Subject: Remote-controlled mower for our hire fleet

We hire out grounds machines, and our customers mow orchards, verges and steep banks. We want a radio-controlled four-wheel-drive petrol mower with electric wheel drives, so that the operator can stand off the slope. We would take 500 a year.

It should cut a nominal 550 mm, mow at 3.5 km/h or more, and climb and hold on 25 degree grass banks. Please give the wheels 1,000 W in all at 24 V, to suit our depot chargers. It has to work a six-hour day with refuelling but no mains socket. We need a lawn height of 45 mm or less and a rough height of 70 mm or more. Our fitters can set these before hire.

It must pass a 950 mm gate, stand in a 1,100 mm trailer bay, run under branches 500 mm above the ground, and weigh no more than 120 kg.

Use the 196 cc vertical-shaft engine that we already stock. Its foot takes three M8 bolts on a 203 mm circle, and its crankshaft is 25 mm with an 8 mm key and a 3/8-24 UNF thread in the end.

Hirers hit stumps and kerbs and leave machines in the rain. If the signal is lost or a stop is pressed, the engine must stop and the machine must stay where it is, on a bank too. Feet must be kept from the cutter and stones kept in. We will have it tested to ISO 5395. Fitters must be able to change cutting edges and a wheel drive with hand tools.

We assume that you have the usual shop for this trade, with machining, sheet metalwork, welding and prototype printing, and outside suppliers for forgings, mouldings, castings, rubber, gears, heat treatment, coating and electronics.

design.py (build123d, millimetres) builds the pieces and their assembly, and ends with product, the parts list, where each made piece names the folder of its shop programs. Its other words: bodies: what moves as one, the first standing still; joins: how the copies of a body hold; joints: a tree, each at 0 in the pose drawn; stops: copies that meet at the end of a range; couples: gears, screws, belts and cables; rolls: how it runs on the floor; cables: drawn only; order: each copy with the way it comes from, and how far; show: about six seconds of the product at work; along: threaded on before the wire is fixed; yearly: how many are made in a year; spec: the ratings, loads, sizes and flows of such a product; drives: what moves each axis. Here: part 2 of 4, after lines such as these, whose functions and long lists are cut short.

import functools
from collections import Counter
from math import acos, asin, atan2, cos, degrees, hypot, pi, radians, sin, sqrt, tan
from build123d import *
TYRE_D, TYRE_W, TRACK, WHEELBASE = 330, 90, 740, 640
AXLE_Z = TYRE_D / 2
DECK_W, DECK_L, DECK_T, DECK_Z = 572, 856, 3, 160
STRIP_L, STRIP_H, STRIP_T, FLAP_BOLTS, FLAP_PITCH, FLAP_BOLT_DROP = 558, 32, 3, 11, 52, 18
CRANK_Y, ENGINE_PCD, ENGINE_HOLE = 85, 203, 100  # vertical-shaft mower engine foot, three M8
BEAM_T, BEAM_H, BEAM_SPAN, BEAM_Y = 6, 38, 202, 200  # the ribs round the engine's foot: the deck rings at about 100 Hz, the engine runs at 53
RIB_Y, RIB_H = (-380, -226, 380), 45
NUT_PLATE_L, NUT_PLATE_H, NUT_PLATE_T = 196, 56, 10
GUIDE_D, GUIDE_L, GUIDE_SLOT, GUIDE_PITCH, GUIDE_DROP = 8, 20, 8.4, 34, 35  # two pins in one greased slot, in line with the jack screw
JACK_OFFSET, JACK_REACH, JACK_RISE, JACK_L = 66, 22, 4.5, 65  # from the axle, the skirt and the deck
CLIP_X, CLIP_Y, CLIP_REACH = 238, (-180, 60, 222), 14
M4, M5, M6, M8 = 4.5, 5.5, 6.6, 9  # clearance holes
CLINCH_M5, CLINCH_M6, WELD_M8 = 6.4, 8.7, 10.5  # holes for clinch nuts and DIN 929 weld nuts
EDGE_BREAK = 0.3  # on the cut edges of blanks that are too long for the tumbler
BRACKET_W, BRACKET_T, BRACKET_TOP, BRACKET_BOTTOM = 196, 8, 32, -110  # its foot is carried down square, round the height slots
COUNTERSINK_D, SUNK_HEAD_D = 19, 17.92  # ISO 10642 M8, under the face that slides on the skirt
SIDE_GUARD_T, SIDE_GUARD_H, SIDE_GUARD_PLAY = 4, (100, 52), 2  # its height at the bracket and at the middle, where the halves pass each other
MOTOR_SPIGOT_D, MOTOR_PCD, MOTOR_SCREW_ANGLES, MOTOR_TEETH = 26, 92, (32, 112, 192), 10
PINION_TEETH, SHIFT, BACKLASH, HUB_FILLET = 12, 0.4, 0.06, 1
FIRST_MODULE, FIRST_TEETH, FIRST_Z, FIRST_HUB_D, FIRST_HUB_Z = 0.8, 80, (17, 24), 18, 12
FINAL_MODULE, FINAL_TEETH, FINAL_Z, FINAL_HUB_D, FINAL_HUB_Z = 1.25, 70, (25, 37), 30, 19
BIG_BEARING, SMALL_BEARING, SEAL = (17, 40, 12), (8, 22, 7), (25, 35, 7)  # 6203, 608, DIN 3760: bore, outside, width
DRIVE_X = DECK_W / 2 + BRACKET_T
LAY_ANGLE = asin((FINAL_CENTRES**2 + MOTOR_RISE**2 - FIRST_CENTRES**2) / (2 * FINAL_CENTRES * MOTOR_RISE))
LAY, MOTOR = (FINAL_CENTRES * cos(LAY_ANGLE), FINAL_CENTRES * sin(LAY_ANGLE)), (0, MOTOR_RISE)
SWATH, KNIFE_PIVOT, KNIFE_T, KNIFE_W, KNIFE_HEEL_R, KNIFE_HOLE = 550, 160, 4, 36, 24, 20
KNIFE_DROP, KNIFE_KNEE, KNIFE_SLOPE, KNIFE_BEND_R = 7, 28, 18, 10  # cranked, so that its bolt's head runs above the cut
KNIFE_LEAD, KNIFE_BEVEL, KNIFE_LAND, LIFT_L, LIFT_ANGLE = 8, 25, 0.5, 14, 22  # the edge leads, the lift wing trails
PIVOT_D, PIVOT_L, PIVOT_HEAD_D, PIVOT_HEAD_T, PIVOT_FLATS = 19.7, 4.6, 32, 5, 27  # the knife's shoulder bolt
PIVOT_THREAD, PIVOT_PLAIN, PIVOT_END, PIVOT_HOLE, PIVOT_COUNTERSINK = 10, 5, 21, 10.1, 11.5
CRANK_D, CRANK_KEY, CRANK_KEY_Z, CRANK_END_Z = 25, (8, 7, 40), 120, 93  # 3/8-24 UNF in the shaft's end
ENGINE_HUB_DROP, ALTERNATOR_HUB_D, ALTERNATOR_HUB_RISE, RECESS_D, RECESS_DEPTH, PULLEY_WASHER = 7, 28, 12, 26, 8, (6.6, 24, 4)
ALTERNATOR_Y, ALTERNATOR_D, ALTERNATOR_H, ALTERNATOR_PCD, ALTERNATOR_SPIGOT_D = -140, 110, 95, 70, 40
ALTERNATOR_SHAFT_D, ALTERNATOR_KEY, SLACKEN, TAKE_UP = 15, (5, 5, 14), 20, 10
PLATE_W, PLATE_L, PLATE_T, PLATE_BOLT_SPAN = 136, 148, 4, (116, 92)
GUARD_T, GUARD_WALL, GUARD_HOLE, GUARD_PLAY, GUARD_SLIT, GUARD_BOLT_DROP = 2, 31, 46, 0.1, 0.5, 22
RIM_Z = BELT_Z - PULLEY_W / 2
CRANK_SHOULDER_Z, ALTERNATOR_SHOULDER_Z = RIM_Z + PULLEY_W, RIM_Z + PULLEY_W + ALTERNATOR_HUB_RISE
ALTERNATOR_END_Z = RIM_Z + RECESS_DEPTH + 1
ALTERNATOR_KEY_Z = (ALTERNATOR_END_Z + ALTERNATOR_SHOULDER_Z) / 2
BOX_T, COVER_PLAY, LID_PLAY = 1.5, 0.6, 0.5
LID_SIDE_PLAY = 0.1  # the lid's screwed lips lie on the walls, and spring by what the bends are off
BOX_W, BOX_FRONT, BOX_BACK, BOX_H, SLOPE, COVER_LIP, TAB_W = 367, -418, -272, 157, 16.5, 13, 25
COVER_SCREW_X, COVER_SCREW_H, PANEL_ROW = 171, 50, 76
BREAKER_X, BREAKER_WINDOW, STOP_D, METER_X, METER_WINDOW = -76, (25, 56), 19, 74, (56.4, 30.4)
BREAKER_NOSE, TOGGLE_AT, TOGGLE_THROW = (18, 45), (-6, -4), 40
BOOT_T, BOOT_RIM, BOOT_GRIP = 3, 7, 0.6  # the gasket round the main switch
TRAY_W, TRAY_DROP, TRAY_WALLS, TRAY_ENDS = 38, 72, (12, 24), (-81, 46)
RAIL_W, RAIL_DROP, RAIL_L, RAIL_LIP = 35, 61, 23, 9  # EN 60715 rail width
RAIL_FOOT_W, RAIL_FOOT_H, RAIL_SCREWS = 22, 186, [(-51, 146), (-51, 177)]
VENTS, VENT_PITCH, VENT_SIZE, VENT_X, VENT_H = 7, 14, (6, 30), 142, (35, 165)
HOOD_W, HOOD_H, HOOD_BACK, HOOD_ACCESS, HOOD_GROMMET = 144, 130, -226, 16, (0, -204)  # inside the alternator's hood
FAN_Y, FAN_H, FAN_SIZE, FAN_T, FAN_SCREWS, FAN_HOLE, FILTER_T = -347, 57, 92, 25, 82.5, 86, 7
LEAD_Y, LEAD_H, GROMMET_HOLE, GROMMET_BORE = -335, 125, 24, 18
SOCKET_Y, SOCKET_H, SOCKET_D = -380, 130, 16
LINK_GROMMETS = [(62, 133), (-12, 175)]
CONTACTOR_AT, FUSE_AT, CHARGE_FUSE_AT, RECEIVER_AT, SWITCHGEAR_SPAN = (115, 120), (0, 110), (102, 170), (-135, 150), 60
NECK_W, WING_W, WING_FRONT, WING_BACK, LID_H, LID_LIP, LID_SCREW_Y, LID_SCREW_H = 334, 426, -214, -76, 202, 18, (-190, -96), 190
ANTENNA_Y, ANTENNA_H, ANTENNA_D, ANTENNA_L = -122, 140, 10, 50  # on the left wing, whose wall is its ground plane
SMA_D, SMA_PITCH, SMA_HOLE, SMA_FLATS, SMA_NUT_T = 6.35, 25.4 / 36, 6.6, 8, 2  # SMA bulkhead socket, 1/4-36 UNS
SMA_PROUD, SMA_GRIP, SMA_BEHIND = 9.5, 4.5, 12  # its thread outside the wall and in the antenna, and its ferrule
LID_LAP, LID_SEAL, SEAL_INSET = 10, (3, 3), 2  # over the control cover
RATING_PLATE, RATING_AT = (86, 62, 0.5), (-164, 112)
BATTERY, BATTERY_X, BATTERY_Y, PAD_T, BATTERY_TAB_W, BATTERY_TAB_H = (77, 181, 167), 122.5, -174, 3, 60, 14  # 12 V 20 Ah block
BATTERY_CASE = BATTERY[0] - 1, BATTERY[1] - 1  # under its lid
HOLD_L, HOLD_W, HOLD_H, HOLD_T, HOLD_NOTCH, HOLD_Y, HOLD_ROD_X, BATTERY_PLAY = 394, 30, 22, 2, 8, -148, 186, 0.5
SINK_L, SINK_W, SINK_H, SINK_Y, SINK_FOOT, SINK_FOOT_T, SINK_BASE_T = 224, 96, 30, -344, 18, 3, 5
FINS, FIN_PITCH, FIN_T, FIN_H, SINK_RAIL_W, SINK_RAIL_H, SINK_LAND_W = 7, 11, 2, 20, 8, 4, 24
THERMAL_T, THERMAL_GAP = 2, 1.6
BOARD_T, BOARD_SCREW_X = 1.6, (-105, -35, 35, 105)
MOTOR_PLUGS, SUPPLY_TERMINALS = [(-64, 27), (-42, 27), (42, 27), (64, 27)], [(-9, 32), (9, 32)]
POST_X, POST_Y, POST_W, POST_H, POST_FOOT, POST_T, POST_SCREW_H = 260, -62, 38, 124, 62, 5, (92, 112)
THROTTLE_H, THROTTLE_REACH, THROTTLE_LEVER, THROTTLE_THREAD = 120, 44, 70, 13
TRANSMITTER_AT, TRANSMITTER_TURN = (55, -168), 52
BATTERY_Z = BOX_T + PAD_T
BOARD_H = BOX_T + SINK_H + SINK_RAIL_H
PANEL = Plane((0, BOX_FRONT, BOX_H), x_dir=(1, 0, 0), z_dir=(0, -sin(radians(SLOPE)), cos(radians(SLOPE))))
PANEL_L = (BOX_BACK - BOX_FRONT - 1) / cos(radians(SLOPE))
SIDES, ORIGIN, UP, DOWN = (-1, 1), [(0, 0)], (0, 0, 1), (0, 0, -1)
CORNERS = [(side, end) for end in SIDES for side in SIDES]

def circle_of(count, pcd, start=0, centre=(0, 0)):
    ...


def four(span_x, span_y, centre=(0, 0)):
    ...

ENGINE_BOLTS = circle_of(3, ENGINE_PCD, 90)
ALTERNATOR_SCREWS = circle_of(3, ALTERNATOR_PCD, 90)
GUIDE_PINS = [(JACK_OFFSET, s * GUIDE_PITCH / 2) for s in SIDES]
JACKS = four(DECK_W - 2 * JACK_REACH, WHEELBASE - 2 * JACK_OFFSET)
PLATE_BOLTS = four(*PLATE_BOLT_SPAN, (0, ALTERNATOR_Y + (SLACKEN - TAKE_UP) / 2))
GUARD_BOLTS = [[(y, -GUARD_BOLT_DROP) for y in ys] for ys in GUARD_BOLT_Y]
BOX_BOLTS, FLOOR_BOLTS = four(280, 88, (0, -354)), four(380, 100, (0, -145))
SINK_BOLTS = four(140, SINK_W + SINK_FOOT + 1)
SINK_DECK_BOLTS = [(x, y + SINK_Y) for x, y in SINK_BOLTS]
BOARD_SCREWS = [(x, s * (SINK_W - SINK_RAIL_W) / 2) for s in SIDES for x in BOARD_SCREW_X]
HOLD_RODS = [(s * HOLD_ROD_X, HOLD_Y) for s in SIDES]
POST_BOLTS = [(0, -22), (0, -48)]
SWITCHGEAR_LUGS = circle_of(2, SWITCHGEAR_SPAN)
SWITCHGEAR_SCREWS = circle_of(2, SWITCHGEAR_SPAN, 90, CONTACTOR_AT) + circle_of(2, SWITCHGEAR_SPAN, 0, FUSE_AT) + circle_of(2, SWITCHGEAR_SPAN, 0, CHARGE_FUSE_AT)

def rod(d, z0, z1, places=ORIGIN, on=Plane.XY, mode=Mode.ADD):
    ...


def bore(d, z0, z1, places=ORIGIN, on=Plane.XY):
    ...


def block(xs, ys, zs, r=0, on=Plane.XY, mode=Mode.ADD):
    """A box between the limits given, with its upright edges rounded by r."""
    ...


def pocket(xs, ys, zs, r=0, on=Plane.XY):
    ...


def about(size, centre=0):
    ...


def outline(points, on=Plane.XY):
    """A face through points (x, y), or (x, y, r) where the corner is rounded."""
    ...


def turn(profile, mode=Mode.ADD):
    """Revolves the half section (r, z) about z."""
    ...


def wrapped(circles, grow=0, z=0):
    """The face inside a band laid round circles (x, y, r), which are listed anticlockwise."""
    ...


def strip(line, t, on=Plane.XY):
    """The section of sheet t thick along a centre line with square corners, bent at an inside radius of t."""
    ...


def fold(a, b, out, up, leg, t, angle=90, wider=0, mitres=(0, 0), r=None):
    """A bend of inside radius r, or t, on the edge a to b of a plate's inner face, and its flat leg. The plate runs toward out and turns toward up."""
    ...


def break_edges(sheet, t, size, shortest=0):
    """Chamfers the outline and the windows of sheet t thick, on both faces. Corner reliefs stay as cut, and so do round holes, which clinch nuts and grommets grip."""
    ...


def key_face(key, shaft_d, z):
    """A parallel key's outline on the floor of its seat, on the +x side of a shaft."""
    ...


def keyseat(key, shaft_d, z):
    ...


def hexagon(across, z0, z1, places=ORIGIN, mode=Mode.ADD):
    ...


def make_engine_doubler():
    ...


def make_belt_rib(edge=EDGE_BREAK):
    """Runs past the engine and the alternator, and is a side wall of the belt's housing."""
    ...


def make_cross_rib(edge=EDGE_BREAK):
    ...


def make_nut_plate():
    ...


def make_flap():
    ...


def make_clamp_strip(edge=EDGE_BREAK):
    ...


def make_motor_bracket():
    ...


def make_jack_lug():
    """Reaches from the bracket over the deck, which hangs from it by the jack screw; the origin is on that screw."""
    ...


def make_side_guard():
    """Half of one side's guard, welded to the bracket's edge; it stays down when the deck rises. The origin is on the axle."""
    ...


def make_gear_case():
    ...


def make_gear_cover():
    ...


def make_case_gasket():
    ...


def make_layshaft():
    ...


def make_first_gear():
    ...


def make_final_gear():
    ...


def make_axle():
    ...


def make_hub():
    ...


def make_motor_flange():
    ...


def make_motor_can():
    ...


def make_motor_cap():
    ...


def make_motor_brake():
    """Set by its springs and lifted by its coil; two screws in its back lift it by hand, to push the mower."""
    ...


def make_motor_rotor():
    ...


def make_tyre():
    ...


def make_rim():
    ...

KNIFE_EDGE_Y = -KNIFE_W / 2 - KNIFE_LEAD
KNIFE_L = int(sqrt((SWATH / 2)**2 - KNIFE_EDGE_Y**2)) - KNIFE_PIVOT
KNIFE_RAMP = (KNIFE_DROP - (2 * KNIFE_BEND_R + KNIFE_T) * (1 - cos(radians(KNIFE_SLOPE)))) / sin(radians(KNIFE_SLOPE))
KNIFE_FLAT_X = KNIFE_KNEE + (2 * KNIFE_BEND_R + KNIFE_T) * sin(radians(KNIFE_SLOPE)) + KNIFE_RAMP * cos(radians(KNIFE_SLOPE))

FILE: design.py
def knife_blank():
    t, half, root = KNIFE_T, KNIFE_W / 2, KNIFE_FLAT_X + 4
    tangent = atan2(half, KNIFE_KNEE) + acos(KNIFE_HEEL_R / hypot(half, KNIFE_KNEE))
    heel = KNIFE_HEEL_R * cos(tangent), KNIFE_HEEL_R * sin(tangent)
    with BuildPart() as blank:
        with BuildSketch(Plane.XY.offset(KNIFE_DROP)):
            with BuildLine():
                Polyline((heel[0], -heel[1]), (KNIFE_KNEE, -half), (KNIFE_KNEE, half), heel)
                ThreePointArc(heel, (-KNIFE_HEEL_R, 0), (heel[0], -heel[1]))
            make_face()
            Circle(KNIFE_HOLE / 2, mode=Mode.SUBTRACT)
        extrude(amount=t)
        fold((KNIFE_KNEE, -half, KNIFE_DROP), (KNIFE_KNEE, half, KNIFE_DROP), (1, 0, 0), DOWN, KNIFE_RAMP, t, KNIFE_SLOPE, r=KNIFE_BEND_R)
        fold((KNIFE_FLAT_X, -half, t), (KNIFE_FLAT_X, half, t), (-1, 0, 0), UP, 0, t, KNIFE_SLOPE, r=KNIFE_BEND_R)
        extrude(outline([(KNIFE_FLAT_X, -half), (root, -half), (root + KNIFE_LEAD, KNIFE_EDGE_Y), (KNIFE_L, KNIFE_EDGE_Y), (KNIFE_L, half), (KNIFE_FLAT_X, half)]), t)
        fold((root + KNIFE_LEAD, half, t), (KNIFE_L, half, t), (0, 1, 0), UP, LIFT_L, t, LIFT_ANGLE, mitres=(8, 3), r=KNIFE_BEND_R)
    return blank.part


def make_knife():
    run = KNIFE_T / tan(radians(KNIFE_BEVEL))
    bevel = [(KNIFE_EDGE_Y, KNIFE_LAND), (KNIFE_EDGE_Y + run, KNIFE_LAND + KNIFE_T), (KNIFE_EDGE_Y, KNIFE_LAND + KNIFE_T)]
    with BuildPart() as knife:
        add(knife_blank())
        extrude(outline(bevel, Plane.YZ.offset(KNIFE_FLAT_X)), KNIFE_L, dir=(1, 0, 0), mode=Mode.SUBTRACT)
    return knife.part


def pivot_profile():
    """From the head to the thread's end; the origin is on the shoulder, which is drawn up against the bar."""
    head, journal, shank_r, crown = PIVOT_HEAD_D / 2, PIVOT_D / 2, PIVOT_THREAD / 2, -PIVOT_L - PIVOT_HEAD_T
    return [(head - 1, crown), (head, crown + 1), (head, -PIVOT_L), (journal, -PIVOT_L), (journal, -0.3), (journal - 0.3, 0), (shank_r, 0), (shank_r, PIVOT_END - 1), (shank_r - 1, PIVOT_END)]


def make_knife_bolt():
    crown = pivot_profile()[0][1]
    with BuildPart() as bolt:
        turn([(0, crown), *pivot_profile(), (0, PIVOT_END)])
        for s in SIDES:  # spanner flats
            pocket(about(PIVOT_HEAD_D), (s * PIVOT_FLATS / 2, s * PIVOT_HEAD_D), (crown, -PIVOT_L))
    return bolt.part


def make_alternator_plate():
    with BuildPart() as plate:
        with BuildSketch():
            RectangleRounded(PLATE_W, PLATE_L, 8)
            with Locations(*four(*PLATE_BOLT_SPAN)):
                SlotCenterToCenter(SLACKEN + TAKE_UP, M6, rotation=90, mode=Mode.SUBTRACT)  # these tension the belt
        extrude(amount=PLATE_T)
        bore(ALTERNATOR_SPIGOT_D, 0, PLATE_T)
        bore(M6, 0, PLATE_T, ALTERNATOR_SCREWS)
    return plate.part


GUARD_X = BEAM_SPAN / 2 - GUARD_PLAY


def guard(ends, bolts, edge=0):
    """A channel between the belt ribs. The two guards close the belt's housing and part at the crankshaft, so that the cutter stays on when they come off."""
    x, low = GUARD_X - GUARD_T / 2, -DECK_T - BEAM_H
    section = [(-x, low + GUARD_WALL), (-x, low + GUARD_T / 2), (x, low + GUARD_T / 2), (x, low + GUARD_WALL)]
    with BuildPart() as channel:
        extrude(strip(section, GUARD_T, Plane.XZ.offset(-ends[0] - GUARD_SLIT)), ends[1] - ends[0] - 2 * GUARD_SLIT, dir=(0, 1, 0))
        bore(GUARD_HOLE, low, low + GUARD_T, [(0, CRANK_Y)])
        bore(CLINCH_M6, *about(BEAM_SPAN), bolts, Plane.YZ)
        break_edges(channel, GUARD_T, edge)
    return channel.part


def make_belt_guard(edge=EDGE_BREAK):
    return guard((RIB_Y[1], CRANK_Y), GUARD_BOLTS[0], edge)


def make_pulley_guard():
    return guard((CRANK_Y, BEAM_Y), GUARD_BOLTS[1])


# ---- bought: the alternator, with its origin on its mounting face
PLATE_TOP = DECK_Z + PLATE_T


def make_alternator():
    r = ALTERNATOR_D / 2
    with BuildPart() as case:
        turn([(10.05, -3), (ALTERNATOR_SPIGOT_D / 2 - 0.15, -3), (ALTERNATOR_SPIGOT_D / 2 - 0.15, 0), (r, 0, 3), (r, 18), (r - 3, 18), (r - 3, 66), (r, 66), (r, ALTERNATOR_H, 8), (0, ALTERNATOR_H),
              (0, 78), (8.05, 78), (8.05, 68), (40.5, 68), (40.5, 14), (10.05, 14)])
        block((-30, 30), (-22, 22), (ALTERNATOR_H, ALTERNATOR_H + 12), 4)  # rectifier and regulator
        rod(6, 22, 30, circle_of(2, 24, 0, (0, ALTERNATOR_H + 6)), Plane.XZ)  # its two studs
        with BuildSketch(Plane.XY.offset(ALTERNATOR_H - 14)):  # the fan's inlets
            with PolarLocations(46, 12, 15):
                Rectangle(20, 8)
        extrude(amount=14, mode=Mode.SUBTRACT)
        bore(6, 0, 12, ALTERNATOR_SCREWS)
    return case.part


def make_alternator_rotor():
    shoulder, end, r = ALTERNATOR_SHOULDER_Z - PLATE_TOP, ALTERNATOR_END_Z - PLATE_TOP, (ALTERNATOR_SHAFT_D - 0.02) / 2
    with BuildPart() as rotor:
        turn([(3, end), (r - 0.5, end), (r, end + 0.5), (r, shoulder), (10, shoulder), (10, 14.2), (14, 14.2), (14, 20), (40, 20), (40, 62), (12, 62), (12, 67.8), (8, 67.8), (8, 77), (0, 77), (0, end + 14), (3, end + 14)])
        keyseat(ALTERNATOR_KEY, ALTERNATOR_SHAFT_D, ALTERNATOR_KEY_Z - PLATE_TOP)
    return rotor.part


# ---- bought: the engine, with its origin where the crankshaft passes the deck's top
CASE_TOP, TANK_TOP, HOOD_TOP, COWL_TOP, STARTER_Z, ENGINE_TOP, BARREL_Z = 128, 214, 226, 234, 254, 266, 76
ENGINE_PLAN = [(-80, -88, 55), (80, -88, 55), (0, 0, 141), (42, 160, 42), (-42, 160, 42), (0, 0, 141)]
HANDLE_TURN, HANDLE_R, HANDLE_Z, TAG_Y = 32, 98, 244, -92
FILLER, MUFFLER_X, MUFFLER_Y, MUFFLER_Z = (-104, -74), (98, 186), (-2, 140), (52, 160)
COWL_SCREWS, TAIL_PIPE = circle_of(4, 216, 45), (MUFFLER_Y[0] + 30, MUFFLER_Z[1] - 26)


def make_engine_block():
    ahead = Plane((0, 0, BARREL_Z), x_dir=(-1, 0, 0), z_dir=(0, 1, 0))
    with BuildPart() as engine:
        turn([(15.05, -16), (34, -16, 3), (42, 0), (88, 0), (88, 14), (82, 18), (88, 44), (93, 44), (93, 52), (88, 52), (88, CASE_TOP, 14), (12.55, CASE_TOP),
              (12.55, 100), (62, 100), (62, 30), (15.05, 30)])
        for x, y in ENGINE_BOLTS:
            extrude(wrapped([(x, y, 13), (0.7 * x, 0.7 * y, 22)]), 22)
        bore(8, 0, 22, ENGINE_BOLTS)
        rod(78, 70, 176, on=ahead)  # cylinder and its fins
        for k in range(8):
            block(about(112), about(92), about(3, 100 + 10 * k), 14, ahead)
        block(about(104), about(96), (176, 206), 10, ahead)  # head
        block(about(76), about(72), (206, 226), 16, ahead)  # valve cover
        rod(30, 50, MUFFLER_X[0], [(128, BARREL_Z + 10)], Plane.YZ)  # exhaust port
        rod(34, -96, -50, [(180, BARREL_Z)], Plane.YZ)  # carburettor and its bowl
        rod(36, BARREL_Z - 44, BARREL_Z, [(-78, 180)])
    return engine.part


def make_crankshaft():
    r, shoulder, end = (CRANK_D - 0.02) / 2, CRANK_SHOULDER_Z - DECK_Z, CRANK_END_Z - DECK_Z
    thread = 25.4 * 3 / 8 / 2
    with BuildPart() as crank:
        turn([(thread, end), (r - 1, end), (r, end + 1), (r, shoulder), (15, shoulder), (15, 30.2), (56, 30.2), (56, 52), (18, 52), (18, 78), (56, 78), (56, 99.8), (12.5, 99.8), (12.5, CASE_TOP + 14),
              (86, CASE_TOP + 14), (86, CASE_TOP + 50), (30, CASE_TOP + 56), (30, CASE_TOP + 90), (0, CASE_TOP + 90), (0, end + 32), (thread, end + 32)])
        keyseat(CRANK_KEY, CRANK_D, CRANK_KEY_Z - DECK_Z)
    return crank.part


def make_engine_cowl():
    with BuildPart() as cowl:
        extrude(wrapped(ENGINE_PLAN, 0, CASE_TOP), TANK_TOP - CASE_TOP)  # tank and fan housing
        fillet(cowl.edges().group_by(Axis.Z)[-1], 7)
        hood = [(-84, 20, 50), (84, 20, 50), (42, 160, 39), (-42, 160, 39)]
        loft([wrapped(hood, grow, z) for grow, z in ((0, TANK_TOP - 30), (0, HOOD_TOP - 14), (-3, HOOD_TOP - 6), (-9, HOOD_TOP - 1), (-18, HOOD_TOP + 2))], ruled=True)
        turn([(0, TANK_TOP - 2), (131, TANK_TOP - 2), (120, COWL_TOP - 10, 20), (104, COWL_TOP), (93, STARTER_Z), (0, STARTER_Z)])
        bore(18, TANK_TOP + 6, STARTER_Z, COWL_SCREWS)
        hexagon(10, TANK_TOP + 6, TANK_TOP + 11, COWL_SCREWS)
        rod(38, TANK_TOP - 10, TANK_TOP + 4, [FILLER])
        bore(58, TANK_TOP + 4, STARTER_Z, [FILLER])
        block((128, 150), (TAG_Y, TAG_Y + 5), (192, 204))  # the eye for the oil tag
        bore(14, HANDLE_R, HANDLE_R + 12, [(0, HANDLE_Z)], Plane.XZ.rotated((0, 0, HANDLE_TURN)))
        bore(180, CASE_TOP + 8, STARTER_Z - 20)
        bore(160, STARTER_Z - 20, STARTER_Z)
        bore(140, CASE_TOP, CASE_TOP + 8)
    return cowl.part


def make_recoil_starter():
    with BuildPart() as starter:
        turn([(0, STARTER_Z - 6), (70, STARTER_Z - 6), (70, STARTER_Z), (92, STARTER_Z), (88, ENGINE_TOP - 2, 5), (40, ENGINE_TOP), (0, ENGINE_TOP)])
        with BuildSketch(Plane.XY.offset(STARTER_Z - 6)):
            with PolarLocations(60, 24):
                Rectangle(36, 6)
        extrude(amount=20, mode=Mode.SUBTRACT)
    return starter.part


def make_starter_handle():
    with BuildPart() as handle:
        block((-36, 36), (-29, -13), (-9, 9), 7)
        chamfer(handle.edges().filter_by(Plane.XY), 3)
        rod(13, 0, 15, on=Plane.XZ)
    return handle.part


def make_fuel_cap():
    with BuildPart() as cap:
        turn([(0, 0), (27, 0), (27, 18, 4), (0, 20)])
        bore(7, 3, 20, circle_of(10, 57))
    return cap.part


def make_muffler():
    with BuildPart() as muffler:
        block(MUFFLER_X, MUFFLER_Y, MUFFLER_Z, 14)
        fillet(muffler.edges().filter_by(Plane.XY), 9)
        extrude(wrapped(ENGINE_PLAN, 0.5, CASE_TOP - 1), 60, mode=Mode.SUBTRACT)
        for k in range(7):  # the guard's louvres
            pocket((MUFFLER_X[1] - 2, MUFFLER_X[1]), about(5, MUFFLER_Y[0] + 22 + 11 * k), (MUFFLER_Z[0] + 16, MUFFLER_Z[0] + 56))
        rod(28, MUFFLER_X[1] - 4, MUFFLER_X[1] + 22, [TAIL_PIPE], Plane.YZ)
        bore(22, MUFFLER_X[1], MUFFLER_X[1] + 22, [TAIL_PIPE], Plane.YZ)
        hexagon(8, MUFFLER_Z[1], MUFFLER_Z[1] + 4, [(MUFFLER_X[1] - 20, y) for y in (MUFFLER_Y[0] + 16, MUFFLER_Y[1] - 16)])  # the guard's screws
    return muffler.part


def make_air_cleaner():
    with BuildPart() as cleaner:
        block((-168, -96), (128, 226), (50, 160), 16)
        fillet(cleaner.edges().filter_by(Plane.XY), 12)
        block((-171, -96), (125, 229), (96, 101), 19)
        extrude(wrapped(ENGINE_PLAN, 0.5, CASE_TOP - 1), 60, mode=Mode.SUBTRACT)
    return cleaner.part


def make_oil_tag():
    with BuildPart() as tag:
        extrude(outline([(0, 0), (34, 0), (34, 60), (16, 60), (18, 78), (8, 78), (12, 60), (0, 60)]), 0.6)  # with its tie
    return tag.part


# ================================================================ boxes
def wall_line():
    """The centre line of the battery box's wall."""
    half = BOX_T / 2
    right = [(NECK_W / 2 - half, BOX_BACK + 0.5), (NECK_W / 2 - half, WING_FRONT + half), (WING_W / 2 - half, WING_FRONT + half), (WING_W / 2 - half, WING_BACK - half)]
    return right + [(-x, y) for x, y in right[::-1]]


def make_battery_box(edge=EDGE_BREAK):
    top, back = LID_H - BOX_T, Plane.XZ.offset(-WING_BACK)
    with BuildPart() as box:
        extrude(strip(wall_line(), BOX_T), top)
        pocket(about(WING_W), (WING_FRONT - 8, WING_BACK), (top - BOX_T, top))  # room for the lid's bends
        bore(CLINCH_M5, *about(WING_W), [(y, LID_SCREW_H) for y in LID_SCREW_Y], Plane.YZ)
        bore(SMA_HOLE, -WING_W / 2, BOX_T - WING_W / 2, [(ANTENNA_Y, ANTENNA_H)], Plane.YZ)
        pocket(about(HOOD_W), (-HOOD_H, HOOD_H), (0, BOX_T), 3, back)  # the hood's mouth
        with BuildSketch(back):  # the batteries' own air comes in low and leaves high
            with Locations(*[(s * VENT_X, h) for s in SIDES for h in VENT_H]), GridLocations(VENT_PITCH, 0, VENTS, 1):
                SlotOverall(VENT_SIZE[1], VENT_SIZE[0], rotation=90)
        extrude(amount=BOX_T, mode=Mode.SUBTRACT)
        break_edges(box, BOX_T, edge)
    return box.part


def make_alternator_hood():
    """Walls the alternator off from the batteries, and opens toward the engine."""
    t = BOX_T
    x, back, mouth, leg = HOOD_W / 2 - t, HOOD_BACK + t, WING_BACK - t, HOOD_H - 2 * t
    right = [(x - t, back), (x - t, back + t), (x, back + t), (x, mouth)]
    with BuildPart() as hood:
        extrude(outline(right + [(-u, v) for u, v in right[::-1]], Plane.XY.offset(HOOD_H)), t)
        fold((t - x, back, HOOD_H), (x - t, back, HOOD_H), (0, -1, 0), DOWN, leg, t, wider=2 * t - 0.3)
        for s in SIDES:
            fold((s * x, back + t, HOOD_H), (s * x, mouth, HOOD_H), (s, 0, 0), DOWN, leg, t)
        bore(HOOD_ACCESS, HOOD_H, HOOD_H + t, PLATE_BOLTS[:2])  # for a socket on the rear tension bolts
        bore(GROMMET_HOLE, HOOD_H, HOOD_H + t, [HOOD_GROMMET])
    return hood.part


def make_battery_floor(edge=EDGE_BREAK):
    t, window = BOX_T, HOOD_W / 2
    right = [(NECK_W / 2 - t, BOX_BACK + 0.5), (NECK_W / 2 - t, WING_FRONT + t, 2 * t), (WING_W / 2 - t, WING_FRONT + t, t), (WING_W / 2 - t, WING_BACK - t, t),
             (window, WING_BACK - t), (window, HOOD_BACK, 3)]
    with BuildPart() as floor:
        extrude(outline(right + [(-p[0], *p[1:]) for p in right[::-1]]), t)
        for side, end in CORNERS:  # tabs that locate the batteries' ends
            (left, right), y = about(BATTERY_TAB_W, side * BATTERY_X), BATTERY_Y + end * (BATTERY_CASE[1] / 2 + BATTERY_PLAY - t)
            pocket((left - 2, right + 2), (y, y + 12 * end), (0, t))
            fold((left, y, t), (right, y, t), (0, end, 0), UP, BATTERY_TAB_H - 2 * t, t)
        bore(M6, 0, t, FLOOR_BOLTS + HOLD_RODS)
        break_edges(floor, t, edge)
    return floor.part


def make_battery_lid(edge=EDGE_BREAK):
    t, under, leg = BOX_T, LID_H - BOX_T, LID_LIP - 2 * BOX_T
    x, front, back, neck = WING_W / 2 + LID_SIDE_PLAY - t, WING_FRONT + t - LID_PLAY, WING_BACK - t + LID_PLAY, NECK_W / 2 + 1
    right = [(neck, BOX_BACK - LID_LAP, 2), (neck, front + t), (neck + t, front + t), (neck + t, front), (x - t, front), (x - t, front + t), (x, front + t), (x, back - t), (x - t, back - t), (x - t, back)]
    with BuildPart() as lid:
        extrude(outline(right + [(-p[0], *p[1:]) for p in right[::-1]], Plane.XY.offset(under)), t)
        fold((t - x, back, under), (x - t, back, under), (0, 1, 0), DOWN, leg, t, wider=2 * t - 0.3)
        for s in SIDES:
            fold((s * x, front + t, under), (s * x, back - t, under), (s, 0, 0), DOWN, leg, t, wider=2 * t - 0.3)
            fold((s * (neck + t), front, under), (s * (x - t), front, under), (0, -1, 0), DOWN, leg, t, wider=t)
        bore(M5 + LID_PLAY, *about(WING_W + 10), [(y, LID_SCREW_H) for y in LID_SCREW_Y], Plane.YZ)
        break_edges(lid, t, edge)
    return lid.part


def make_lid_seal():
    wide, thick = LID_SEAL
    with BuildPart() as seal:
        block(about(NECK_W), (0, wide), (-thick, 0))
    return seal.part


def make_rating_plate():
    with BuildPart() as plate:
        block(about(RATING_PLATE[0]), about(RATING_PLATE[1]), (0, RATING_PLATE[2]), 3)
    return plate.part


def pad_outline():
    return [(x, y, 5) for x, y in (four(BATTERY[0] - 2, BATTERY[1] - 6)[k] for k in (0, 1, 3, 2))]


def make_battery_pad():
    with BuildPart() as pad:
        extrude(outline(pad_outline()), PAD_T)
    return pad.part


def make_battery_bar(edge=EDGE_BREAK):
    y, top = (HOLD_W - HOLD_T) / 2, -HOLD_T / 2
    with BuildPart() as bar:
        extrude(strip([(-y, -HOLD_H), (-y, top), (y, top), (y, -HOLD_H)], HOLD_T, Plane.YZ), HOLD_L / 2, both=True)
        for s in SIDES:  # notches that locate the batteries
            pocket(about(BATTERY[0] + 2 * BATTERY_PLAY, s * BATTERY_X), about(HOLD_W), (-HOLD_H, HOLD_NOTCH - HOLD_H))
        bore(M6, -HOLD_T, 0, circle_of(2, 2 * HOLD_ROD_X))
        break_edges(bar, HOLD_T, edge)
    return bar.part


def under_panel(y, depth):
    """The height at y of the plane that lies depth under the sloping panel's face."""
    return BOX_H + (y - BOX_FRONT) * tan(radians(SLOPE)) - depth / cos(radians(SLOPE))


def make_control_box():
    t = BOX_T
    x, back, front, low = BOX_W / 2 - 2 * t, BOX_BACK - t, BOX_FRONT + 3 * t, 2 * t
    top = under_panel(back - t, 3 * t)
    side = [(back - t, 0.2), (front, 0.2), (front, under_panel(front, 3 * t)), (back - t, top)]
    with BuildPart() as box:
        extrude(outline([(t - x, low), (x - t, low), (x - t, low + t), (x, low + t), (x, top), (x - t, top), (x - t, under_panel(back, t) - 0.3), (t - x, under_panel(back, t) - 0.3), (t - x, top), (-x, top), (-x, low + t), (t - x, low + t)],
                        Plane.XZ.offset(-BOX_BACK)), t)
        fold((t - x, back, low), (x - t, back, low), DOWN, (0, -1, 0), back - t - front, t, wider=2 * t - 0.6)  # floor
        for s in SIDES:
            inner = s * (BOX_W / 2 - t)
            fold((s * x, back, low + t), (s * x, back, top), (s, 0, 0), (0, -1, 0), 0, t)
            extrude(outline(side, Plane.YZ.offset(inner)), t, dir=(s, 0, 0))
            fold((inner, front, 12), (inner, front, BOX_H - 14), (0, -1, 0), (-s, 0, 0), TAB_W - 2 * t, t)
            start, end = (PANEL.from_local_coords((inner, along, -3 * t)) for along in about(40, PANEL_ROW))
            fold(start, end, PANEL.z_dir, (-s, 0, 0), TAB_W - 2 * t, t)
        bore(M6, 0, t, BOX_BOLTS + SINK_DECK_BOLTS)
        bore(FAN_HOLE, *about(BOX_W), [(FAN_Y, FAN_H)], Plane.YZ)
        bore(M4, *about(BOX_W), four(FAN_SCREWS, FAN_SCREWS, (FAN_Y, FAN_H)), Plane.YZ)
        bore(GROMMET_HOLE, *about(BOX_W), [(LEAD_Y, LEAD_H)], Plane.YZ)
        bore(SOCKET_D + 0.2, -BOX_W / 2, t - BOX_W / 2, [(SOCKET_Y, SOCKET_H)], Plane.YZ)
        bore(GROMMET_HOLE, -BOX_BACK, -back, LINK_GROMMETS, Plane.XZ)
        bore(CLINCH_M5, -BOX_BACK, -back, SWITCHGEAR_SCREWS + RAIL_SCREWS, Plane.XZ)
        bore(CLINCH_M5, -front, -BOX_FRONT, [(s * COVER_SCREW_X, COVER_SCREW_H) for s in SIDES], Plane.XZ)
        bore(CLINCH_M5, -3 * t, 0, [(s * COVER_SCREW_X, PANEL_ROW) for s in SIDES], PANEL)
    return box.part


def make_control_cover(edge=EDGE_BREAK):
    t, angle = BOX_T, 90 - SLOPE
    x, inside, setback, leg = BOX_W / 2 + COVER_PLAY - t, BOX_FRONT + t, 2 * t * tan(radians(angle / 2)), COVER_LIP - 2 * t
    knee, mitre = BOX_H - setback, leg * tan(radians(angle / 2))
    with BuildPart() as cover:
        block((-x, x), (BOX_FRONT, inside), (1, knee))
        fold((-x, inside, knee), (x, inside, knee), UP, (0, 1, 0), PANEL_L - setback, t, angle)
        for s in SIDES:
            fold((s * x, inside, 1), (s * x, inside, knee - t), (s, 0, 0), (0, 1, 0), leg, t, mitres=(0, mitre))
            start, end = (PANEL.from_local_coords((s * x, along, -t)) for along in (setback + t, PANEL_L))
            fold(start, end, (s, 0, 0), -PANEL.z_dir, leg, t, mitres=(mitre, 4))
        bore(M5, -inside, -BOX_FRONT, [(s * COVER_SCREW_X, COVER_SCREW_H) for s in SIDES], Plane.XZ)
        bore(M5, -t, 0, [(s * COVER_SCREW_X, PANEL_ROW) for s in SIDES], PANEL)
        bore(STOP_D + 0.2, -t, 0, [(0, PANEL_ROW)], PANEL)
        for centre, (wide, high) in ((BREAKER_X, BREAKER_WINDOW), (METER_X, METER_WINDOW)):
            pocket(about(wide, centre), about(high, PANEL_ROW), (-t, 0), 0.8, PANEL)
        break_edges(cover, t, edge, shortest=COVER_LIP - t)
    return cover.part


def make_breaker_bracket():
    """A web that stands off the back wall and carries a short rail, with a lip that keeps the main switch on it."""
    t, x, heel = BOX_T, BREAKER_X + RAIL_L / 2, BOX_BACK - 3 * BOX_T
    start, end = (PANEL.from_local_coords((x, along, t - RAIL_DROP)) for along in about(RAIL_W, PANEL_ROW))
    nose, low, to_lip = start + PANEL.z_dir * 12, under_panel(heel, RAIL_DROP - t), Vector(t - RAIL_L, 0, 0) - PANEL.z_dir * t
    with BuildPart() as bracket:
        extrude(outline([(start.Y, start.Z), (heel, low), (heel, RAIL_FOOT_H), (nose.Y, nose.Z, 5)], Plane.YZ.offset(x)), t, dir=(1, 0, 0))
        fold(start, end, -PANEL.z_dir, (-1, 0, 0), RAIL_L - 2 * t, t)
        fold(start + to_lip, end + to_lip, (-1, 0, 0), PANEL.z_dir, RAIL_LIP - t, t)
        fold((x + t, heel, low), (x + t, heel, RAIL_FOOT_H), (0, 1, 0), (1, 0, 0), RAIL_FOOT_W - t, t)
        bore(M5, t - BOX_BACK, -heel, RAIL_SCREWS, Plane.XZ)
    return bracket.part


def boot_outlines():
    """The switch gasket's edge, and its window, which grips the main switch's nose."""
    rounded = lambda size, grow, r: [(x, y, r) for x, y in (four(size[0] + 2 * grow, size[1] + 2 * grow)[k] for k in (0, 1, 3, 2))]
    return rounded(BREAKER_WINDOW, BOOT_RIM, 4), rounded(BREAKER_NOSE, -BOOT_GRIP, 0.8)


def make_switch_gasket():
    edge, window = boot_outlines()
    with BuildPart() as gasket:
        extrude(outline(edge), BOOT_T)
        extrude(outline(window), BOOT_T, mode=Mode.SUBTRACT)
    return gasket.part


def make_drip_tray():
    """Lies under the main switch, and leads what passes its toggle forward, past the board."""
    half = BOX_T / 2
    section = [(half - TRAY_W, TRAY_WALLS[0]), (half - TRAY_W, half), (half, half), (half, TRAY_WALLS[1])]
    with BuildPart() as tray:
        extrude(strip(section, BOX_T, Plane.XZ.offset(-TRAY_ENDS[0])), TRAY_ENDS[1] - TRAY_ENDS[0], dir=(0, 1, 0))
    return tray.part

def sink_section():
    """Across the extrusion: a foot at each side, fins below, two rails for the board and a land under its transistors."""
    half, roof, rail, land = SINK_W / 2, SINK_H - SINK_BASE_T, SINK_H + SINK_RAIL_H, SINK_H + SINK_RAIL_H - THERMAL_GAP
    top = [(half - 2, roof), (half - 2, 0), (half + SINK_FOOT, 0), (half + SINK_FOOT, SINK_FOOT_T), (half + 0.5, SINK_FOOT_T), (half + 0.5, rail), (half - SINK_RAIL_W, rail),
           (half - SINK_RAIL_W, SINK_H), (SINK_LAND_W / 2, SINK_H), (SINK_LAND_W / 2, land)]
    fins = []
    for k in range(FINS):
        left, right = about(FIN_T, (k - (FINS - 1) / 2) * FIN_PITCH)
        fins += [(left, roof), (left, roof - FIN_H), (right, roof - FIN_H), (right, roof)]
    return top + [(-y, z) for y, z in top[::-1]] + fins


def make_heat_sink():
    with BuildPart() as sink:
        extrude(outline(sink_section(), Plane.YZ), SINK_L / 2, both=True)
        bore(M6, 0, SINK_FOOT_T, SINK_BOLTS)
        bore(3, SINK_H - SINK_BASE_T, SINK_H + SINK_RAIL_H, BOARD_SCREWS)  # tapped M3
    return sink.part


def make_driver_board():
    with BuildPart() as board:
        block(about(SINK_L), about(SINK_W), (0, BOARD_T))
        bore(3.2, 0, BOARD_T, BOARD_SCREWS)
        bore(4.5, 0, BOARD_T, [pin for plug in MOTOR_PLUGS for pin in circle_of(2, 7.2, 90, plug)])  # XT60 pins
        with Locations(*SUPPLY_TERMINALS), GridLocations(4.435, 4.435, 3, 3):  # pins of the REDCUBE M5 terminals
            Hole(1.85 / 2)
    return board.part


def make_throttle_post():
    half = POST_T / 2
    with BuildPart() as post:
        extrude(strip([(-POST_FOOT, half), (-half, half), (-half, POST_H)], POST_T, Plane.YZ), POST_W / 2, both=True)
        bore(M6, 0, POST_T, POST_BOLTS)
        bore(M5, 0, POST_T, [(0, h) for h in POST_SCREW_H], Plane.XZ)
    return post.part


# ---- bought: throttle control, with its origin on the lever's pivot
def make_throttle_housing():
    with BuildPart() as housing:
        extrude(outline([(-THROTTLE_REACH, -40), (10, -40, 10), (34, -6, 10), (34, 22, 10), (-THROTTLE_REACH, 18, 5)], Plane.YZ), 18, both=True)
        pocket(about(5.4), (-22, 22), (-12, 30))
        bore(8.1, -12, 12, on=Plane.YZ)
        bore(5, THROTTLE_REACH - THROTTLE_THREAD, THROTTLE_REACH, [(0, h - THROTTLE_H) for h in POST_SCREW_H], Plane.XZ)
    return housing.part


def make_throttle_lever():
    with BuildPart() as lever:
        extrude(outline([(-9, -9, 8), (9, -9, 8), (4, THROTTLE_LEVER - 20), (-4, THROTTLE_LEVER - 20)], Plane.YZ), 2.5, both=True)
        rod(8, -11.8, 11.8, on=Plane.YZ)
        turn([(0, THROTTLE_LEVER - 36), (4.5, THROTTLE_LEVER - 36), (8, THROTTLE_LEVER - 2), (0, THROTTLE_LEVER - 2)])
        rod(14, -29, 29, [(0, THROTTLE_LEVER)], Plane.YZ)
    return lever.part


# ---- bought: electrics; panel parts have their origin on the panel's outer face
TERMINALS = [(s * 24, -BATTERY[1] / 2 + 14) for s in SIDES]


def make_battery():
    wide, long, high = BATTERY
    with BuildPart() as battery:
        block(*map(about, BATTERY_CASE), (0, high - 18), 4)
        block(about(wide), about(long), (high - 18, high), 4)
        hexagon(10, high, high + 6, TERMINALS)
    return battery.part


def make_breaker():
    foot = -RAIL_DROP - BOX_T
    with BuildPart() as breaker:
        hook = [(40, -16), (40, foot - 3), (RAIL_W / 2 + 0.5, foot - 3), (RAIL_W / 2 - 0.6, foot - 0.6), (RAIL_W / 2 - 0.6, foot), (RAIL_W / 2 + 0.1, foot), (RAIL_W / 2 + 0.1, -RAIL_DROP)]
        side = [(BREAKER_NOSE[1] / 2, 1), (BREAKER_NOSE[1] / 2, -16), *hook]
        extrude(outline(side + [(-y, z) for y, z in side[::-1]], Plane.YZ), BREAKER_NOSE[0] / 2, both=True)
        pocket(about(10.4), about(13.8, TOGGLE_AT[0]), (-12, 1))
        bore(3.1, -7, 7, [TOGGLE_AT], Plane.YZ)
    return breaker.part


def make_breaker_toggle():
    with BuildPart() as toggle:
        rod(13, -5, 5, on=Plane.YZ)
        rod(3, -6.8, 6.8, on=Plane.YZ)
        block(about(10), about(4), (0, 14), 1)
    return toggle.part


def make_stop_button():
    with BuildPart() as button:
        turn([(0, -30), (8, -30), (8, -16), (STOP_D / 2, -16), (STOP_D / 2, 0), (11, 0), (10, 2), (7.55, 2), (7.55, -4), (8.3, -4), (8.3, -8.5), (0, -8.5)])
        for s in SIDES:  # two poles
            block(about(3, s * 4), (-4, 4), (-36, -30))
    return button.part


def make_stop_plunger():
    with BuildPart() as plunger:
        turn([(0, -5.5), (8.2, -5.5), (8.2, -4), (7.5, -4), (7.5, 4, 1.5), (0, 4.5)])
    return plunger.part


def make_meter():
    wide, high = METER_WINDOW[0] - 0.4, METER_WINDOW[1] - 0.4
    with BuildPart() as meter:
        block(about(wide + 5), about(high + 5), (0, 2.5), 2)
        pocket(about(44), about(16), (1.8, 2.5), 1)
        block(about(wide), about(high), (-20, 0), 1)
        for s in SIDES:  # spring catches
            pocket((s * (wide / 2 - 2.6), s * (wide / 2 - 1.2)), about(8), (-16, 0))
            extrude(outline([(s * wide / 2, -BOX_T), (s * (wide / 2 + 0.7), -BOX_T), (s * wide / 2, -8)], Plane.XZ), 4, both=True)
    return meter.part


def make_fan():
    """The air leaves on the side of its struts, at z = 0."""
    with BuildPart() as fan:
        block(about(FAN_SIZE), about(FAN_SIZE), (0, FAN_T), 5)
        bore(FAN_SIZE - 4, 0, FAN_T)
        bore(4.3, 0, FAN_T, four(FAN_SCREWS, FAN_SCREWS))
        rod(36, 0, FAN_T - 2)
        block(about(FAN_SIZE - 2), about(3), (0, 2))
        block(about(3), about(FAN_SIZE - 2), (0, 2))
        with Locations(*[Rot(0, 0, 360 * k / 7) * Pos(29, 0, FAN_T / 2) * Rot(35, 0, 0) for k in range(7)]):
            Box(26, 20, 1.2)
    return fan.part


def make_fan_filter():
    size = FAN_SIZE + 4
    with BuildPart() as guard:
        block(about(size), about(size), (0, FILTER_T), 5)
        with BuildSketch(Plane.XY.offset(FILTER_T - 2)):
            with GridLocations(12, 12, 6, 6):
                Rectangle(10, 10)
        extrude(amount=2, mode=Mode.SUBTRACT)
        bore(M4, 0, FILTER_T, four(FAN_SCREWS, FAN_SCREWS))
    return guard.part


def make_grommet():
    r, hole = GROMMET_HOLE / 2, GROMMET_BORE / 2
    with BuildPart() as grommet:
        turn([(hole, 2.5), (r + 2.5, 2.5, 1.5), (r + 2.5, 0), (r, 0), (r, -BOX_T), (r + 0.8, -BOX_T), (r - 0.5, -BOX_T - 2.5), (hole, -BOX_T - 2.5)])
    return grommet.part


def make_charge_socket():
    with BuildPart() as socket:
        turn([(0, -14), (SOCKET_D / 2, -14), (SOCKET_D / 2, 0), (9.5, 0), (9.5, 2), (8, 2), (8, 7), (6.5, 7), (6.5, -4), (0, -4)])
        rod(2.4, -19, 4, circle_of(2, 7))
    return socket.part


def make_antenna_socket():
    """Its flange lies behind the wall, and the pigtail is crimped into its ferrule."""
    with BuildPart() as socket:
        turn([(0, -SMA_BEHIND), (2, -SMA_BEHIND), (2, -BOX_T), (SMA_D / 2, -BOX_T), (SMA_D / 2, SMA_PROUD - 0.5), (SMA_D / 2 - 0.5, SMA_PROUD), (0, SMA_PROUD)])
        hexagon(SMA_FLATS, -BOX_T - SMA_NUT_T, -BOX_T)
    return socket.part


def make_antenna():
    """A rubber stub with a fluted foot, screwed home on the socket's end."""
    r, tip = ANTENNA_D / 2, ANTENNA_L - SMA_GRIP
    with BuildPart() as stub:
        turn([(0, 0), (SMA_D / 2, 0), (SMA_D / 2, -SMA_GRIP), (r, -SMA_GRIP), (r, 8), (r - 1, 12), (r - 1.5, tip, 3), (0, tip)])
        bore(1.5, -SMA_GRIP, 12, circle_of(8, ANTENNA_D + 0.5))
    return stub.part


def switchgear(size):
    """A moulded case with two fixing lugs along x and two studs."""
    with BuildPart() as case:
        block(about(SWITCHGEAR_SPAN + 14), about(14), (0, 3), 5)
        block(about(size[0]), about(size[1]), (0, size[2]), 3)
        hexagon(9, size[2], size[2] + 5, circle_of(2, STUD_PITCH))
        bore(M5, 0, 3, SWITCHGEAR_LUGS)
    return case.part


CONTACTOR, FUSE, CHARGE_FUSE, RECEIVER, STUD_PITCH = (46, 32, 28), (46, 22, 18), (37, 16, 28), (36, 24, 13), 26
MOTOR_PLUG_H, TERMINAL_H, SIGNAL_PLUG_H = 24, 12, 10


def small_case(size, r=1.5):
    with BuildPart() as case:
        block(about(size[0]), about(size[1]), (0, size[2]), r)
    return case.part


def make_motor_plug():
    with BuildPart() as plug:  # XT60 socket with its plug in it
        extrude(outline([(-7.8, -4), (5.3, -4), (7.8, -1.5), (7.8, 1.5), (5.3, 4), (-7.8, 4)]), MOTOR_PLUG_H)
    return plug.part


def make_cable_clip():
    with BuildPart() as clip:
        rod(10, -6, 6, [(-CLIP_REACH, 5)], Plane.XZ)
        block((-CLIP_REACH, 8), about(12), (0, 1.6))
        bore(7.2, -6, 6, [(-CLIP_REACH, 5)], Plane.XZ)
        bore(M6, 0, 1.6)
    return clip.part


def make_cable_tie():
    """Drawn tight round the two motor leads of one side, just behind their grommet."""
    with BuildPart() as tie:
        with BuildSketch():
            SlotCenterToCenter(7.4, 9.6, rotation=90)
            with Locations((0, 10.5)):
                Rectangle(7, 6)
            SlotCenterToCenter(7.4, 7, rotation=90, mode=Mode.SUBTRACT)
        extrude(amount=4.8)
    return tie.part


# ---- bought: the transmitter, standing on its foot with its back toward -y
HANDLE_X = 41


def make_transmitter():
    back, front = Plane.XZ.offset(21), Plane((0, 21, 0), x_dir=(-1, 0, 0), z_dir=(0, 1, 0))
    right = [(64, 0, 14), (76, 95, 200), (69, 148, 18), (34, 157, 20), (24, 166, 8)]
    shape = outline(right + [(-x, z, r) for x, z, r in right[::-1]], Plane.XZ)
    with BuildPart() as radio:
        extrude(shape, 21, both=True)
        fillet(radio.edges().filter_by(Plane.XZ), 6)
        with BuildSketch(Plane.XZ):  # the seam between its two shells
            with Locations((0, 80)):
                Rectangle(200, 200)
            add(Face(Plane.XZ.to_local_coords(shape).outer_wire().offset_2d(-0.8)), mode=Mode.SUBTRACT)
        extrude(amount=0.5, both=True, mode=Mode.SUBTRACT)
        extrude(outline([(-33, 14, 4), (33, 14, 4), (33, 78, 6), (14, 86, 20), (-14, 86, 20), (-33, 78, 6)], back), 3)  # cell door and its catch
        block(about(20), (89, 94), (0, 3), 2, back)
        extrude(outline([(-27, 137, 2), (27, 137, 2), (30, 149, 2), (20, 158, 4), (-20, 158, 4), (-30, 149, 2)], back), 1.5)  # raised panel
        block(about(46), (104, 134), (0, 2), 5, back)  # socket bay
        pocket(about(38), (108, 130), (0.5, 2), 3, back)
        for s in SIDES:
            block(about(10, s * 60), (60, 132), (-2, 4), 4, back)  # grips
            for z in (84, 93, 102):
                pocket(about(9, s * 45), about(3, z), (-1, 0), 1.2, back)  # finger dimples
            extrude(outline([(-12, 0), (-36, 0), (-24, 42), (-12, 42)], Plane.YZ.offset(s * 50 - 6)), 12)  # feet
            loft([Plane.XY.offset(z) * Pos(s * HANDLE_X, -21) * Face(Wire.make_circle(r)) for z, r in ((112, 3), (134, 8))])  # the handle's sockets
            pocket((s * 64, s * 80), (3, 11), (132, 148), 2)  # shoulder switches
            block((s * 62, s * 71), (5, 9), (137, 142))
            rod(52, 0, 3, [(s * 38, 98)], front)  # gimbals and sticks
            rod(8, 0, 28, [(s * 38, 98)], front)
        bore(5, -3, 10, [(s * 55, 140) for s in SIDES] + [(s * 60, 18) for s in SIDES], Plane.XZ.offset(19))  # case screws
        bore(7, -3, 10, [(50, 34)], back)  # trainer socket
        bore(9, -80, -62, [(-7, 54)], Plane.YZ)  # charging socket
    return radio.part


def make_transmitter_handle():
    with BuildPart() as handle:
        with BuildLine() as path:
            left = [(-HANDLE_X, -25, 134), (-HANDLE_X, -25, 141), (5 - HANDLE_X, -36, 161)]
            FilletPolyline(*left, *[(-x, y, z) for x, y, z in left[::-1]], radius=8)
        with BuildSketch(Plane(left[0])):
            Circle(2)
        sweep(path=path.line)
    return handle.part


# ================================================================ standard parts
def shank(d, length):
    lead = min(0.6, 0.12 * d)
    return [(0, -length), (d / 2 - lead, -length), (d / 2, lead - length), (d / 2, 0)]


def flange_bolt(d, length):  # DIN 6921
    across, flange, high = {6: (10, 14, 6), 8: (13, 17, 8)}[d]
    with BuildPart() as bolt:
        turn(shank(d, length) + [(flange / 2, 0), (flange / 2, 0.18 * d), (across / 2 - 0.2, 0.35 * d), (0, 0.35 * d)])
        hexagon(across, 0.1 * d, high)
    return bolt.part


def hex_bolt(d, length, across, high):
    with BuildPart() as bolt:
        turn(shank(d, length) + [(0, 0)])
        hexagon(across, 0, high)
    return bolt.part


def cap_screw(d, length):  # ISO 4762, M5
    with BuildPart() as screw:
        turn(shank(d, length) + [(0.85 * d, 0), (0.85 * d, d - 0.4), (0.85 * d - 0.4, d), (0, d)])
        hexagon(0.8 * d, 0.45 * d, d, mode=Mode.SUBTRACT)
    return screw.part


def countersunk_screw(d, length):  # ISO 10642, M8
    with BuildPart() as screw:
        turn(shank(d, length)[:-1] + [(d / 2, (d - SUNK_HEAD_D) / 2), (SUNK_HEAD_D / 2, 0), (0, 0)])
        hexagon(5, -3.5, 0, mode=Mode.SUBTRACT)
    return screw.part


def pan_screw(d, length):  # ISO 7045
    head, high = {3: (5.6, 2.4), 4: (8, 3.1), 5: (9.5, 3.7)}[d]
    with BuildPart() as screw:
        turn(shank(d, length) + [(head / 2, 0), (head / 2, 0.45 * high), (0.3 * head, high), (0, high)])
        for size in ((0.5 * head, 0.18 * d), (0.18 * d, 0.5 * head)):
            pocket(about(size[0]), about(size[1]), (0.45 * high, high))
    return screw.part


def plain_nut(d, across, high):
    with BuildPart() as nut:
        hexagon(across, 0, high)
        bore(d, 0, high)
    return nut.part


def lock_nut(d):  # ISO 7040
    across, high, overall = {4: (7, 3.2, 5), 6: (10, 5.2, 7), 8: (13, 6.8, 9.2), 10: (16, 8.4, 11.4), 12: (18, 10.8, 14.4)}[d]
    with BuildPart() as nut:
        hexagon(across, 0, high)
        turn([(0, high), (0.47 * across, high), (0.4 * across, overall), (0, overall)])
        bore(d, 0, overall)
    return nut.part


def ring(inside, outside, high):
    with BuildPart() as washer:
        rod(outside, 0, high)
        bore(inside, 0, high)
    return washer.part


def inner_ring(bearing):
    d, outside, wide = bearing
    return ring(d, d + 0.32 * (outside - d), wide)


def outer_ring(bearing):
    d, outside, wide = bearing
    return ring(d + 0.32 * (outside - d) + 0.5, outside, wide)


def make_lip_seal():
    shaft, outside, wide = SEAL[0] / 2 - 0.3, SEAL[1] / 2 + 0.1, SEAL[2]  # lip and rubber case, before fitting
    with BuildPart() as seal:
        turn([(outside, 0), (outside, wide), (shaft + 0.6, wide), (shaft, 2), (shaft + 0.8, 1), (shaft + 2, 1), (shaft + 2, wide - 1.5), (outside - 1.5, wide - 1.5), (outside - 1.5, 0)])
    return seal.part


def parallel_key(key, shaft_d):
    with BuildPart() as part:
        extrude(key_face(key, shaft_d, 0), key[1])
    return part.part


def pin(d, z0, z1):
    with BuildPart() as part:
        rod(d, z0, z1)
        chamfer(part.edges().filter_by(GeomType.CIRCLE), 0.1 * d)
    return part.part


def clinch_nut(d, hole, outside, high):
    with BuildPart() as nut:
        turn([(d / 2, -0.9), (hole / 2, -0.9), (hole / 2, 0), (outside / 2, 0), (outside / 2, high), (d / 2, high)])
    return nut.part


def make_weld_nut():  # DIN 929, M8
    with BuildPart() as nut:
        hexagon(14, 0, 5.6)
        rod(WELD_M8 - 0.1, -0.9, 0)
        bore(8, -0.9, 5.6)
    return nut.part


# ================================================================ where the copies stand
def frame(origin, z, x):
    return Plane(origin, x_dir=x, z_dir=z).location


def meshed(turned, teeth, other_teeth, toward):
    """How far the other gear is turned when this one is; toward is the angle of the line to its centre."""
    return toward + 180 + (180 - (turned - toward) * teeth) / other_teeth


def spots(place, points, z=0, flip=False):
    return [place * Pos(x, y, z) * Rot(180 * flip, 0, 0) for x, y in points]


def each(places, points, z=0, flip=False):
    return [spot for place in places for spot in spots(place, points, z, flip)]


ON_DECK = Pos(0, 0, DECK_Z)
DRIVES = [frame((side * DRIVE_X, end * WHEELBASE / 2, AXLE_Z), (side, 0, 0), (0, side, 0)) for side, end in CORNERS]
LAY_TURN = meshed(0, FINAL_TEETH, PINION_TEETH, degrees(LAY_ANGLE))
ROTOR_TURN = meshed(LAY_TURN, FIRST_TEETH, MOTOR_TEETH, degrees(atan2(MOTOR[1] - LAY[1], MOTOR[0] - LAY[0])))
LAYSHAFTS = [drive * Pos(*LAY) * Rot(0, 0, LAY_TURN) for drive in DRIVES]
MOTORS = each(DRIVES, [MOTOR])
MOTOR_CAPS = [motor * Rot(0, 0, -90 * side * (end < 0)) for motor, (side, end) in zip(MOTORS, CORNERS)]  # the rear leads leave forward, the front ones on top
TYRES = [frame((side * TRACK / 2, end * WHEELBASE / 2, AXLE_Z), (1, 0, 0), (0, 1, 0)) for side, end in CORNERS]  # all chevrons point one way
SKIRTS = [frame((side * DECK_W / 2, end * WHEELBASE / 2, DECK_Z - GUIDE_DROP), (side, 0, 0), (0, side, 0)) for side, end in CORNERS]
NUT_PLATES = [skirt * Pos(0, 0, -DECK_T - NUT_PLATE_T / 2) * Rot(0, 180 * (side == end), 0) * Pos(0, 0, -NUT_PLATE_T / 2) for skirt, (side, end) in zip(SKIRTS, CORNERS)]
GUIDES = [skirt * Pos(-side * end * x, y, -DECK_T - NUT_PLATE_T) for skirt, (side, end) in zip(SKIRTS, CORNERS) for x, y in GUIDE_PINS]
LIPS = [frame((0, end * DECK_L / 2, DECK_Z - FLAP_BOLT_DROP), (0, end, 0), (-end, 0, 0)) for end in SIDES]
JACK_LUGS = [frame((*jack, DECK_Z + JACK_RISE), UP, (-side, 0, 0)) for jack, (side, _) in zip(JACKS, CORNERS)]
SIDE_GUARDS = [drive * Pos(0, 0, -BRACKET_T / 2) * Rot(0, 180 * (side == end), 0) * Pos(0, 0, -SIDE_GUARD_T / 2) for drive, (side, end) in zip(DRIVES, CORNERS)]
CROSS_RIBS = [frame((0, y, DECK_Z - DECK_T), (0, y, 0), (-y, 0, 0)) for y in RIB_Y]
GUARD_FIXINGS = [frame((side * BEAM_SPAN / 2, y, DECK_Z + z), (side, 0, 0), (0, side, 0)) for bolts in GUARD_BOLTS for side in SIDES for y, z in bolts]
CRANK = Pos(0, CRANK_Y, 0)
ENGINE = CRANK * ON_DECK
KNIVES = [CRANK * Rot(0, 0, turned) * Pos(KNIFE_PIVOT, 0, 0) for turned in (0, 180)]
ALTERNATOR = Pos(0, ALTERNATOR_Y, 0)
ON_PLATE = ALTERNATOR * Pos(0, 0, PLATE_TOP)
PULLEY_FIXING = ALTERNATOR * Pos(0, 0, RIM_Z + RECESS_DEPTH - PULLEY_WASHER[2])
ON_PANEL = ON_DECK * PANEL.location * Pos(0, PANEL_ROW, 0)
BREAKER = ON_PANEL * Pos(BREAKER_X, 0, 0)
TOGGLE = BREAKER * Pos(0, *TOGGLE_AT)
BOX_FACE = frame((0, BOX_FRONT, DECK_Z + COVER_SCREW_H), (0, -1, 0), (1, 0, 0))
BOX_WALL = frame((0, BOX_BACK - BOX_T, DECK_Z), (0, -1, 0), (1, 0, 0))
SWITCHGEAR = [BOX_WALL * Pos(*CONTACTOR_AT) * Rot(0, 0, 90), BOX_WALL * Pos(*FUSE_AT, -BOX_T) * Rot(180, 0, 0), BOX_WALL * Pos(*CHARGE_FUSE_AT)]  # the main fuse faces the batteries
COVER_SCREWS = circle_of(2, 2 * COVER_SCREW_X)
FANS = [frame((side * BOX_W / 2, FAN_Y, DECK_Z + FAN_H), (side, 0, 0), (0, side, 0)) for side in SIDES]
SOCKET = frame((-BOX_W / 2, SOCKET_Y, DECK_Z + SOCKET_H), (-1, 0, 0), (0, -1, 0))
ANTENNA = frame((-WING_W / 2, ANTENNA_Y, DECK_Z + ANTENNA_H), (-1, 0, 0), (0, -1, 0))
GROMMETS = [*[frame((side * BOX_W / 2, LEAD_Y, DECK_Z + LEAD_H), (side, 0, 0), (0, side, 0)) for side in SIDES], *spots(BOX_WALL, LINK_GROMMETS),
            ON_DECK * Pos(*HOOD_GROMMET, HOOD_H + BOX_T)]
LID_SCREWS = [frame((side * WING_W / 2, y, DECK_Z + LID_SCREW_H), (side, 0, 0), (0, side, 0)) for side in SIDES for y in LID_SCREW_Y]
BATTERIES = [ON_DECK * Pos(side * BATTERY_X, BATTERY_Y, BATTERY_Z) for side in SIDES]
SINK = ON_DECK * Pos(0, SINK_Y, BOX_T)
BOARD = ON_DECK * Pos(0, SINK_Y, BOARD_H)
ON_BOARD = BOARD * Pos(0, 0, BOARD_T)
POST = ON_DECK * Pos(POST_X, POST_Y, 0)
THROTTLE = POST * Pos(0, THROTTLE_REACH, THROTTLE_H)
TRANSMITTER = ON_DECK * Pos(*TRANSMITTER_AT, LID_H) * Rot(0, 0, TRANSMITTER_TURN)
FAN_HOLES = four(FAN_SCREWS, FAN_SCREWS)

if __name__ == "__main__":
    doubler, belt_rib, cross_rib, nut_plate, flap, clamp_strip = make_engine_doubler(), make_belt_rib(), make_cross_rib(), make_nut_plate(), make_flap(), make_clamp_strip()
    bracket, jack_lug, side_guard, gear_case, gear_cover, gasket = make_motor_bracket(), make_jack_lug(), make_side_guard(), make_gear_case(), make_gear_cover(), make_case_gasket()
    layshaft, first_gear, final_gear, axle, hub = make_layshaft(), make_first_gear(), make_final_gear(), make_axle(), make_hub()
    motor_flange, motor_can, motor_cap, motor_brake, motor_rotor = make_motor_flange(), make_motor_can(), make_motor_cap(), make_motor_brake(), make_motor_rotor()
    tyre, rim, lip_seal, knife, knife_bolt = make_tyre(), make_rim(), make_lip_seal(), make_knife(), make_knife_bolt()
    big_inner, big_outer, small_inner, small_outer = inner_ring(BIG_BEARING), outer_ring(BIG_BEARING), inner_ring(SMALL_BEARING), outer_ring(SMALL_BEARING)
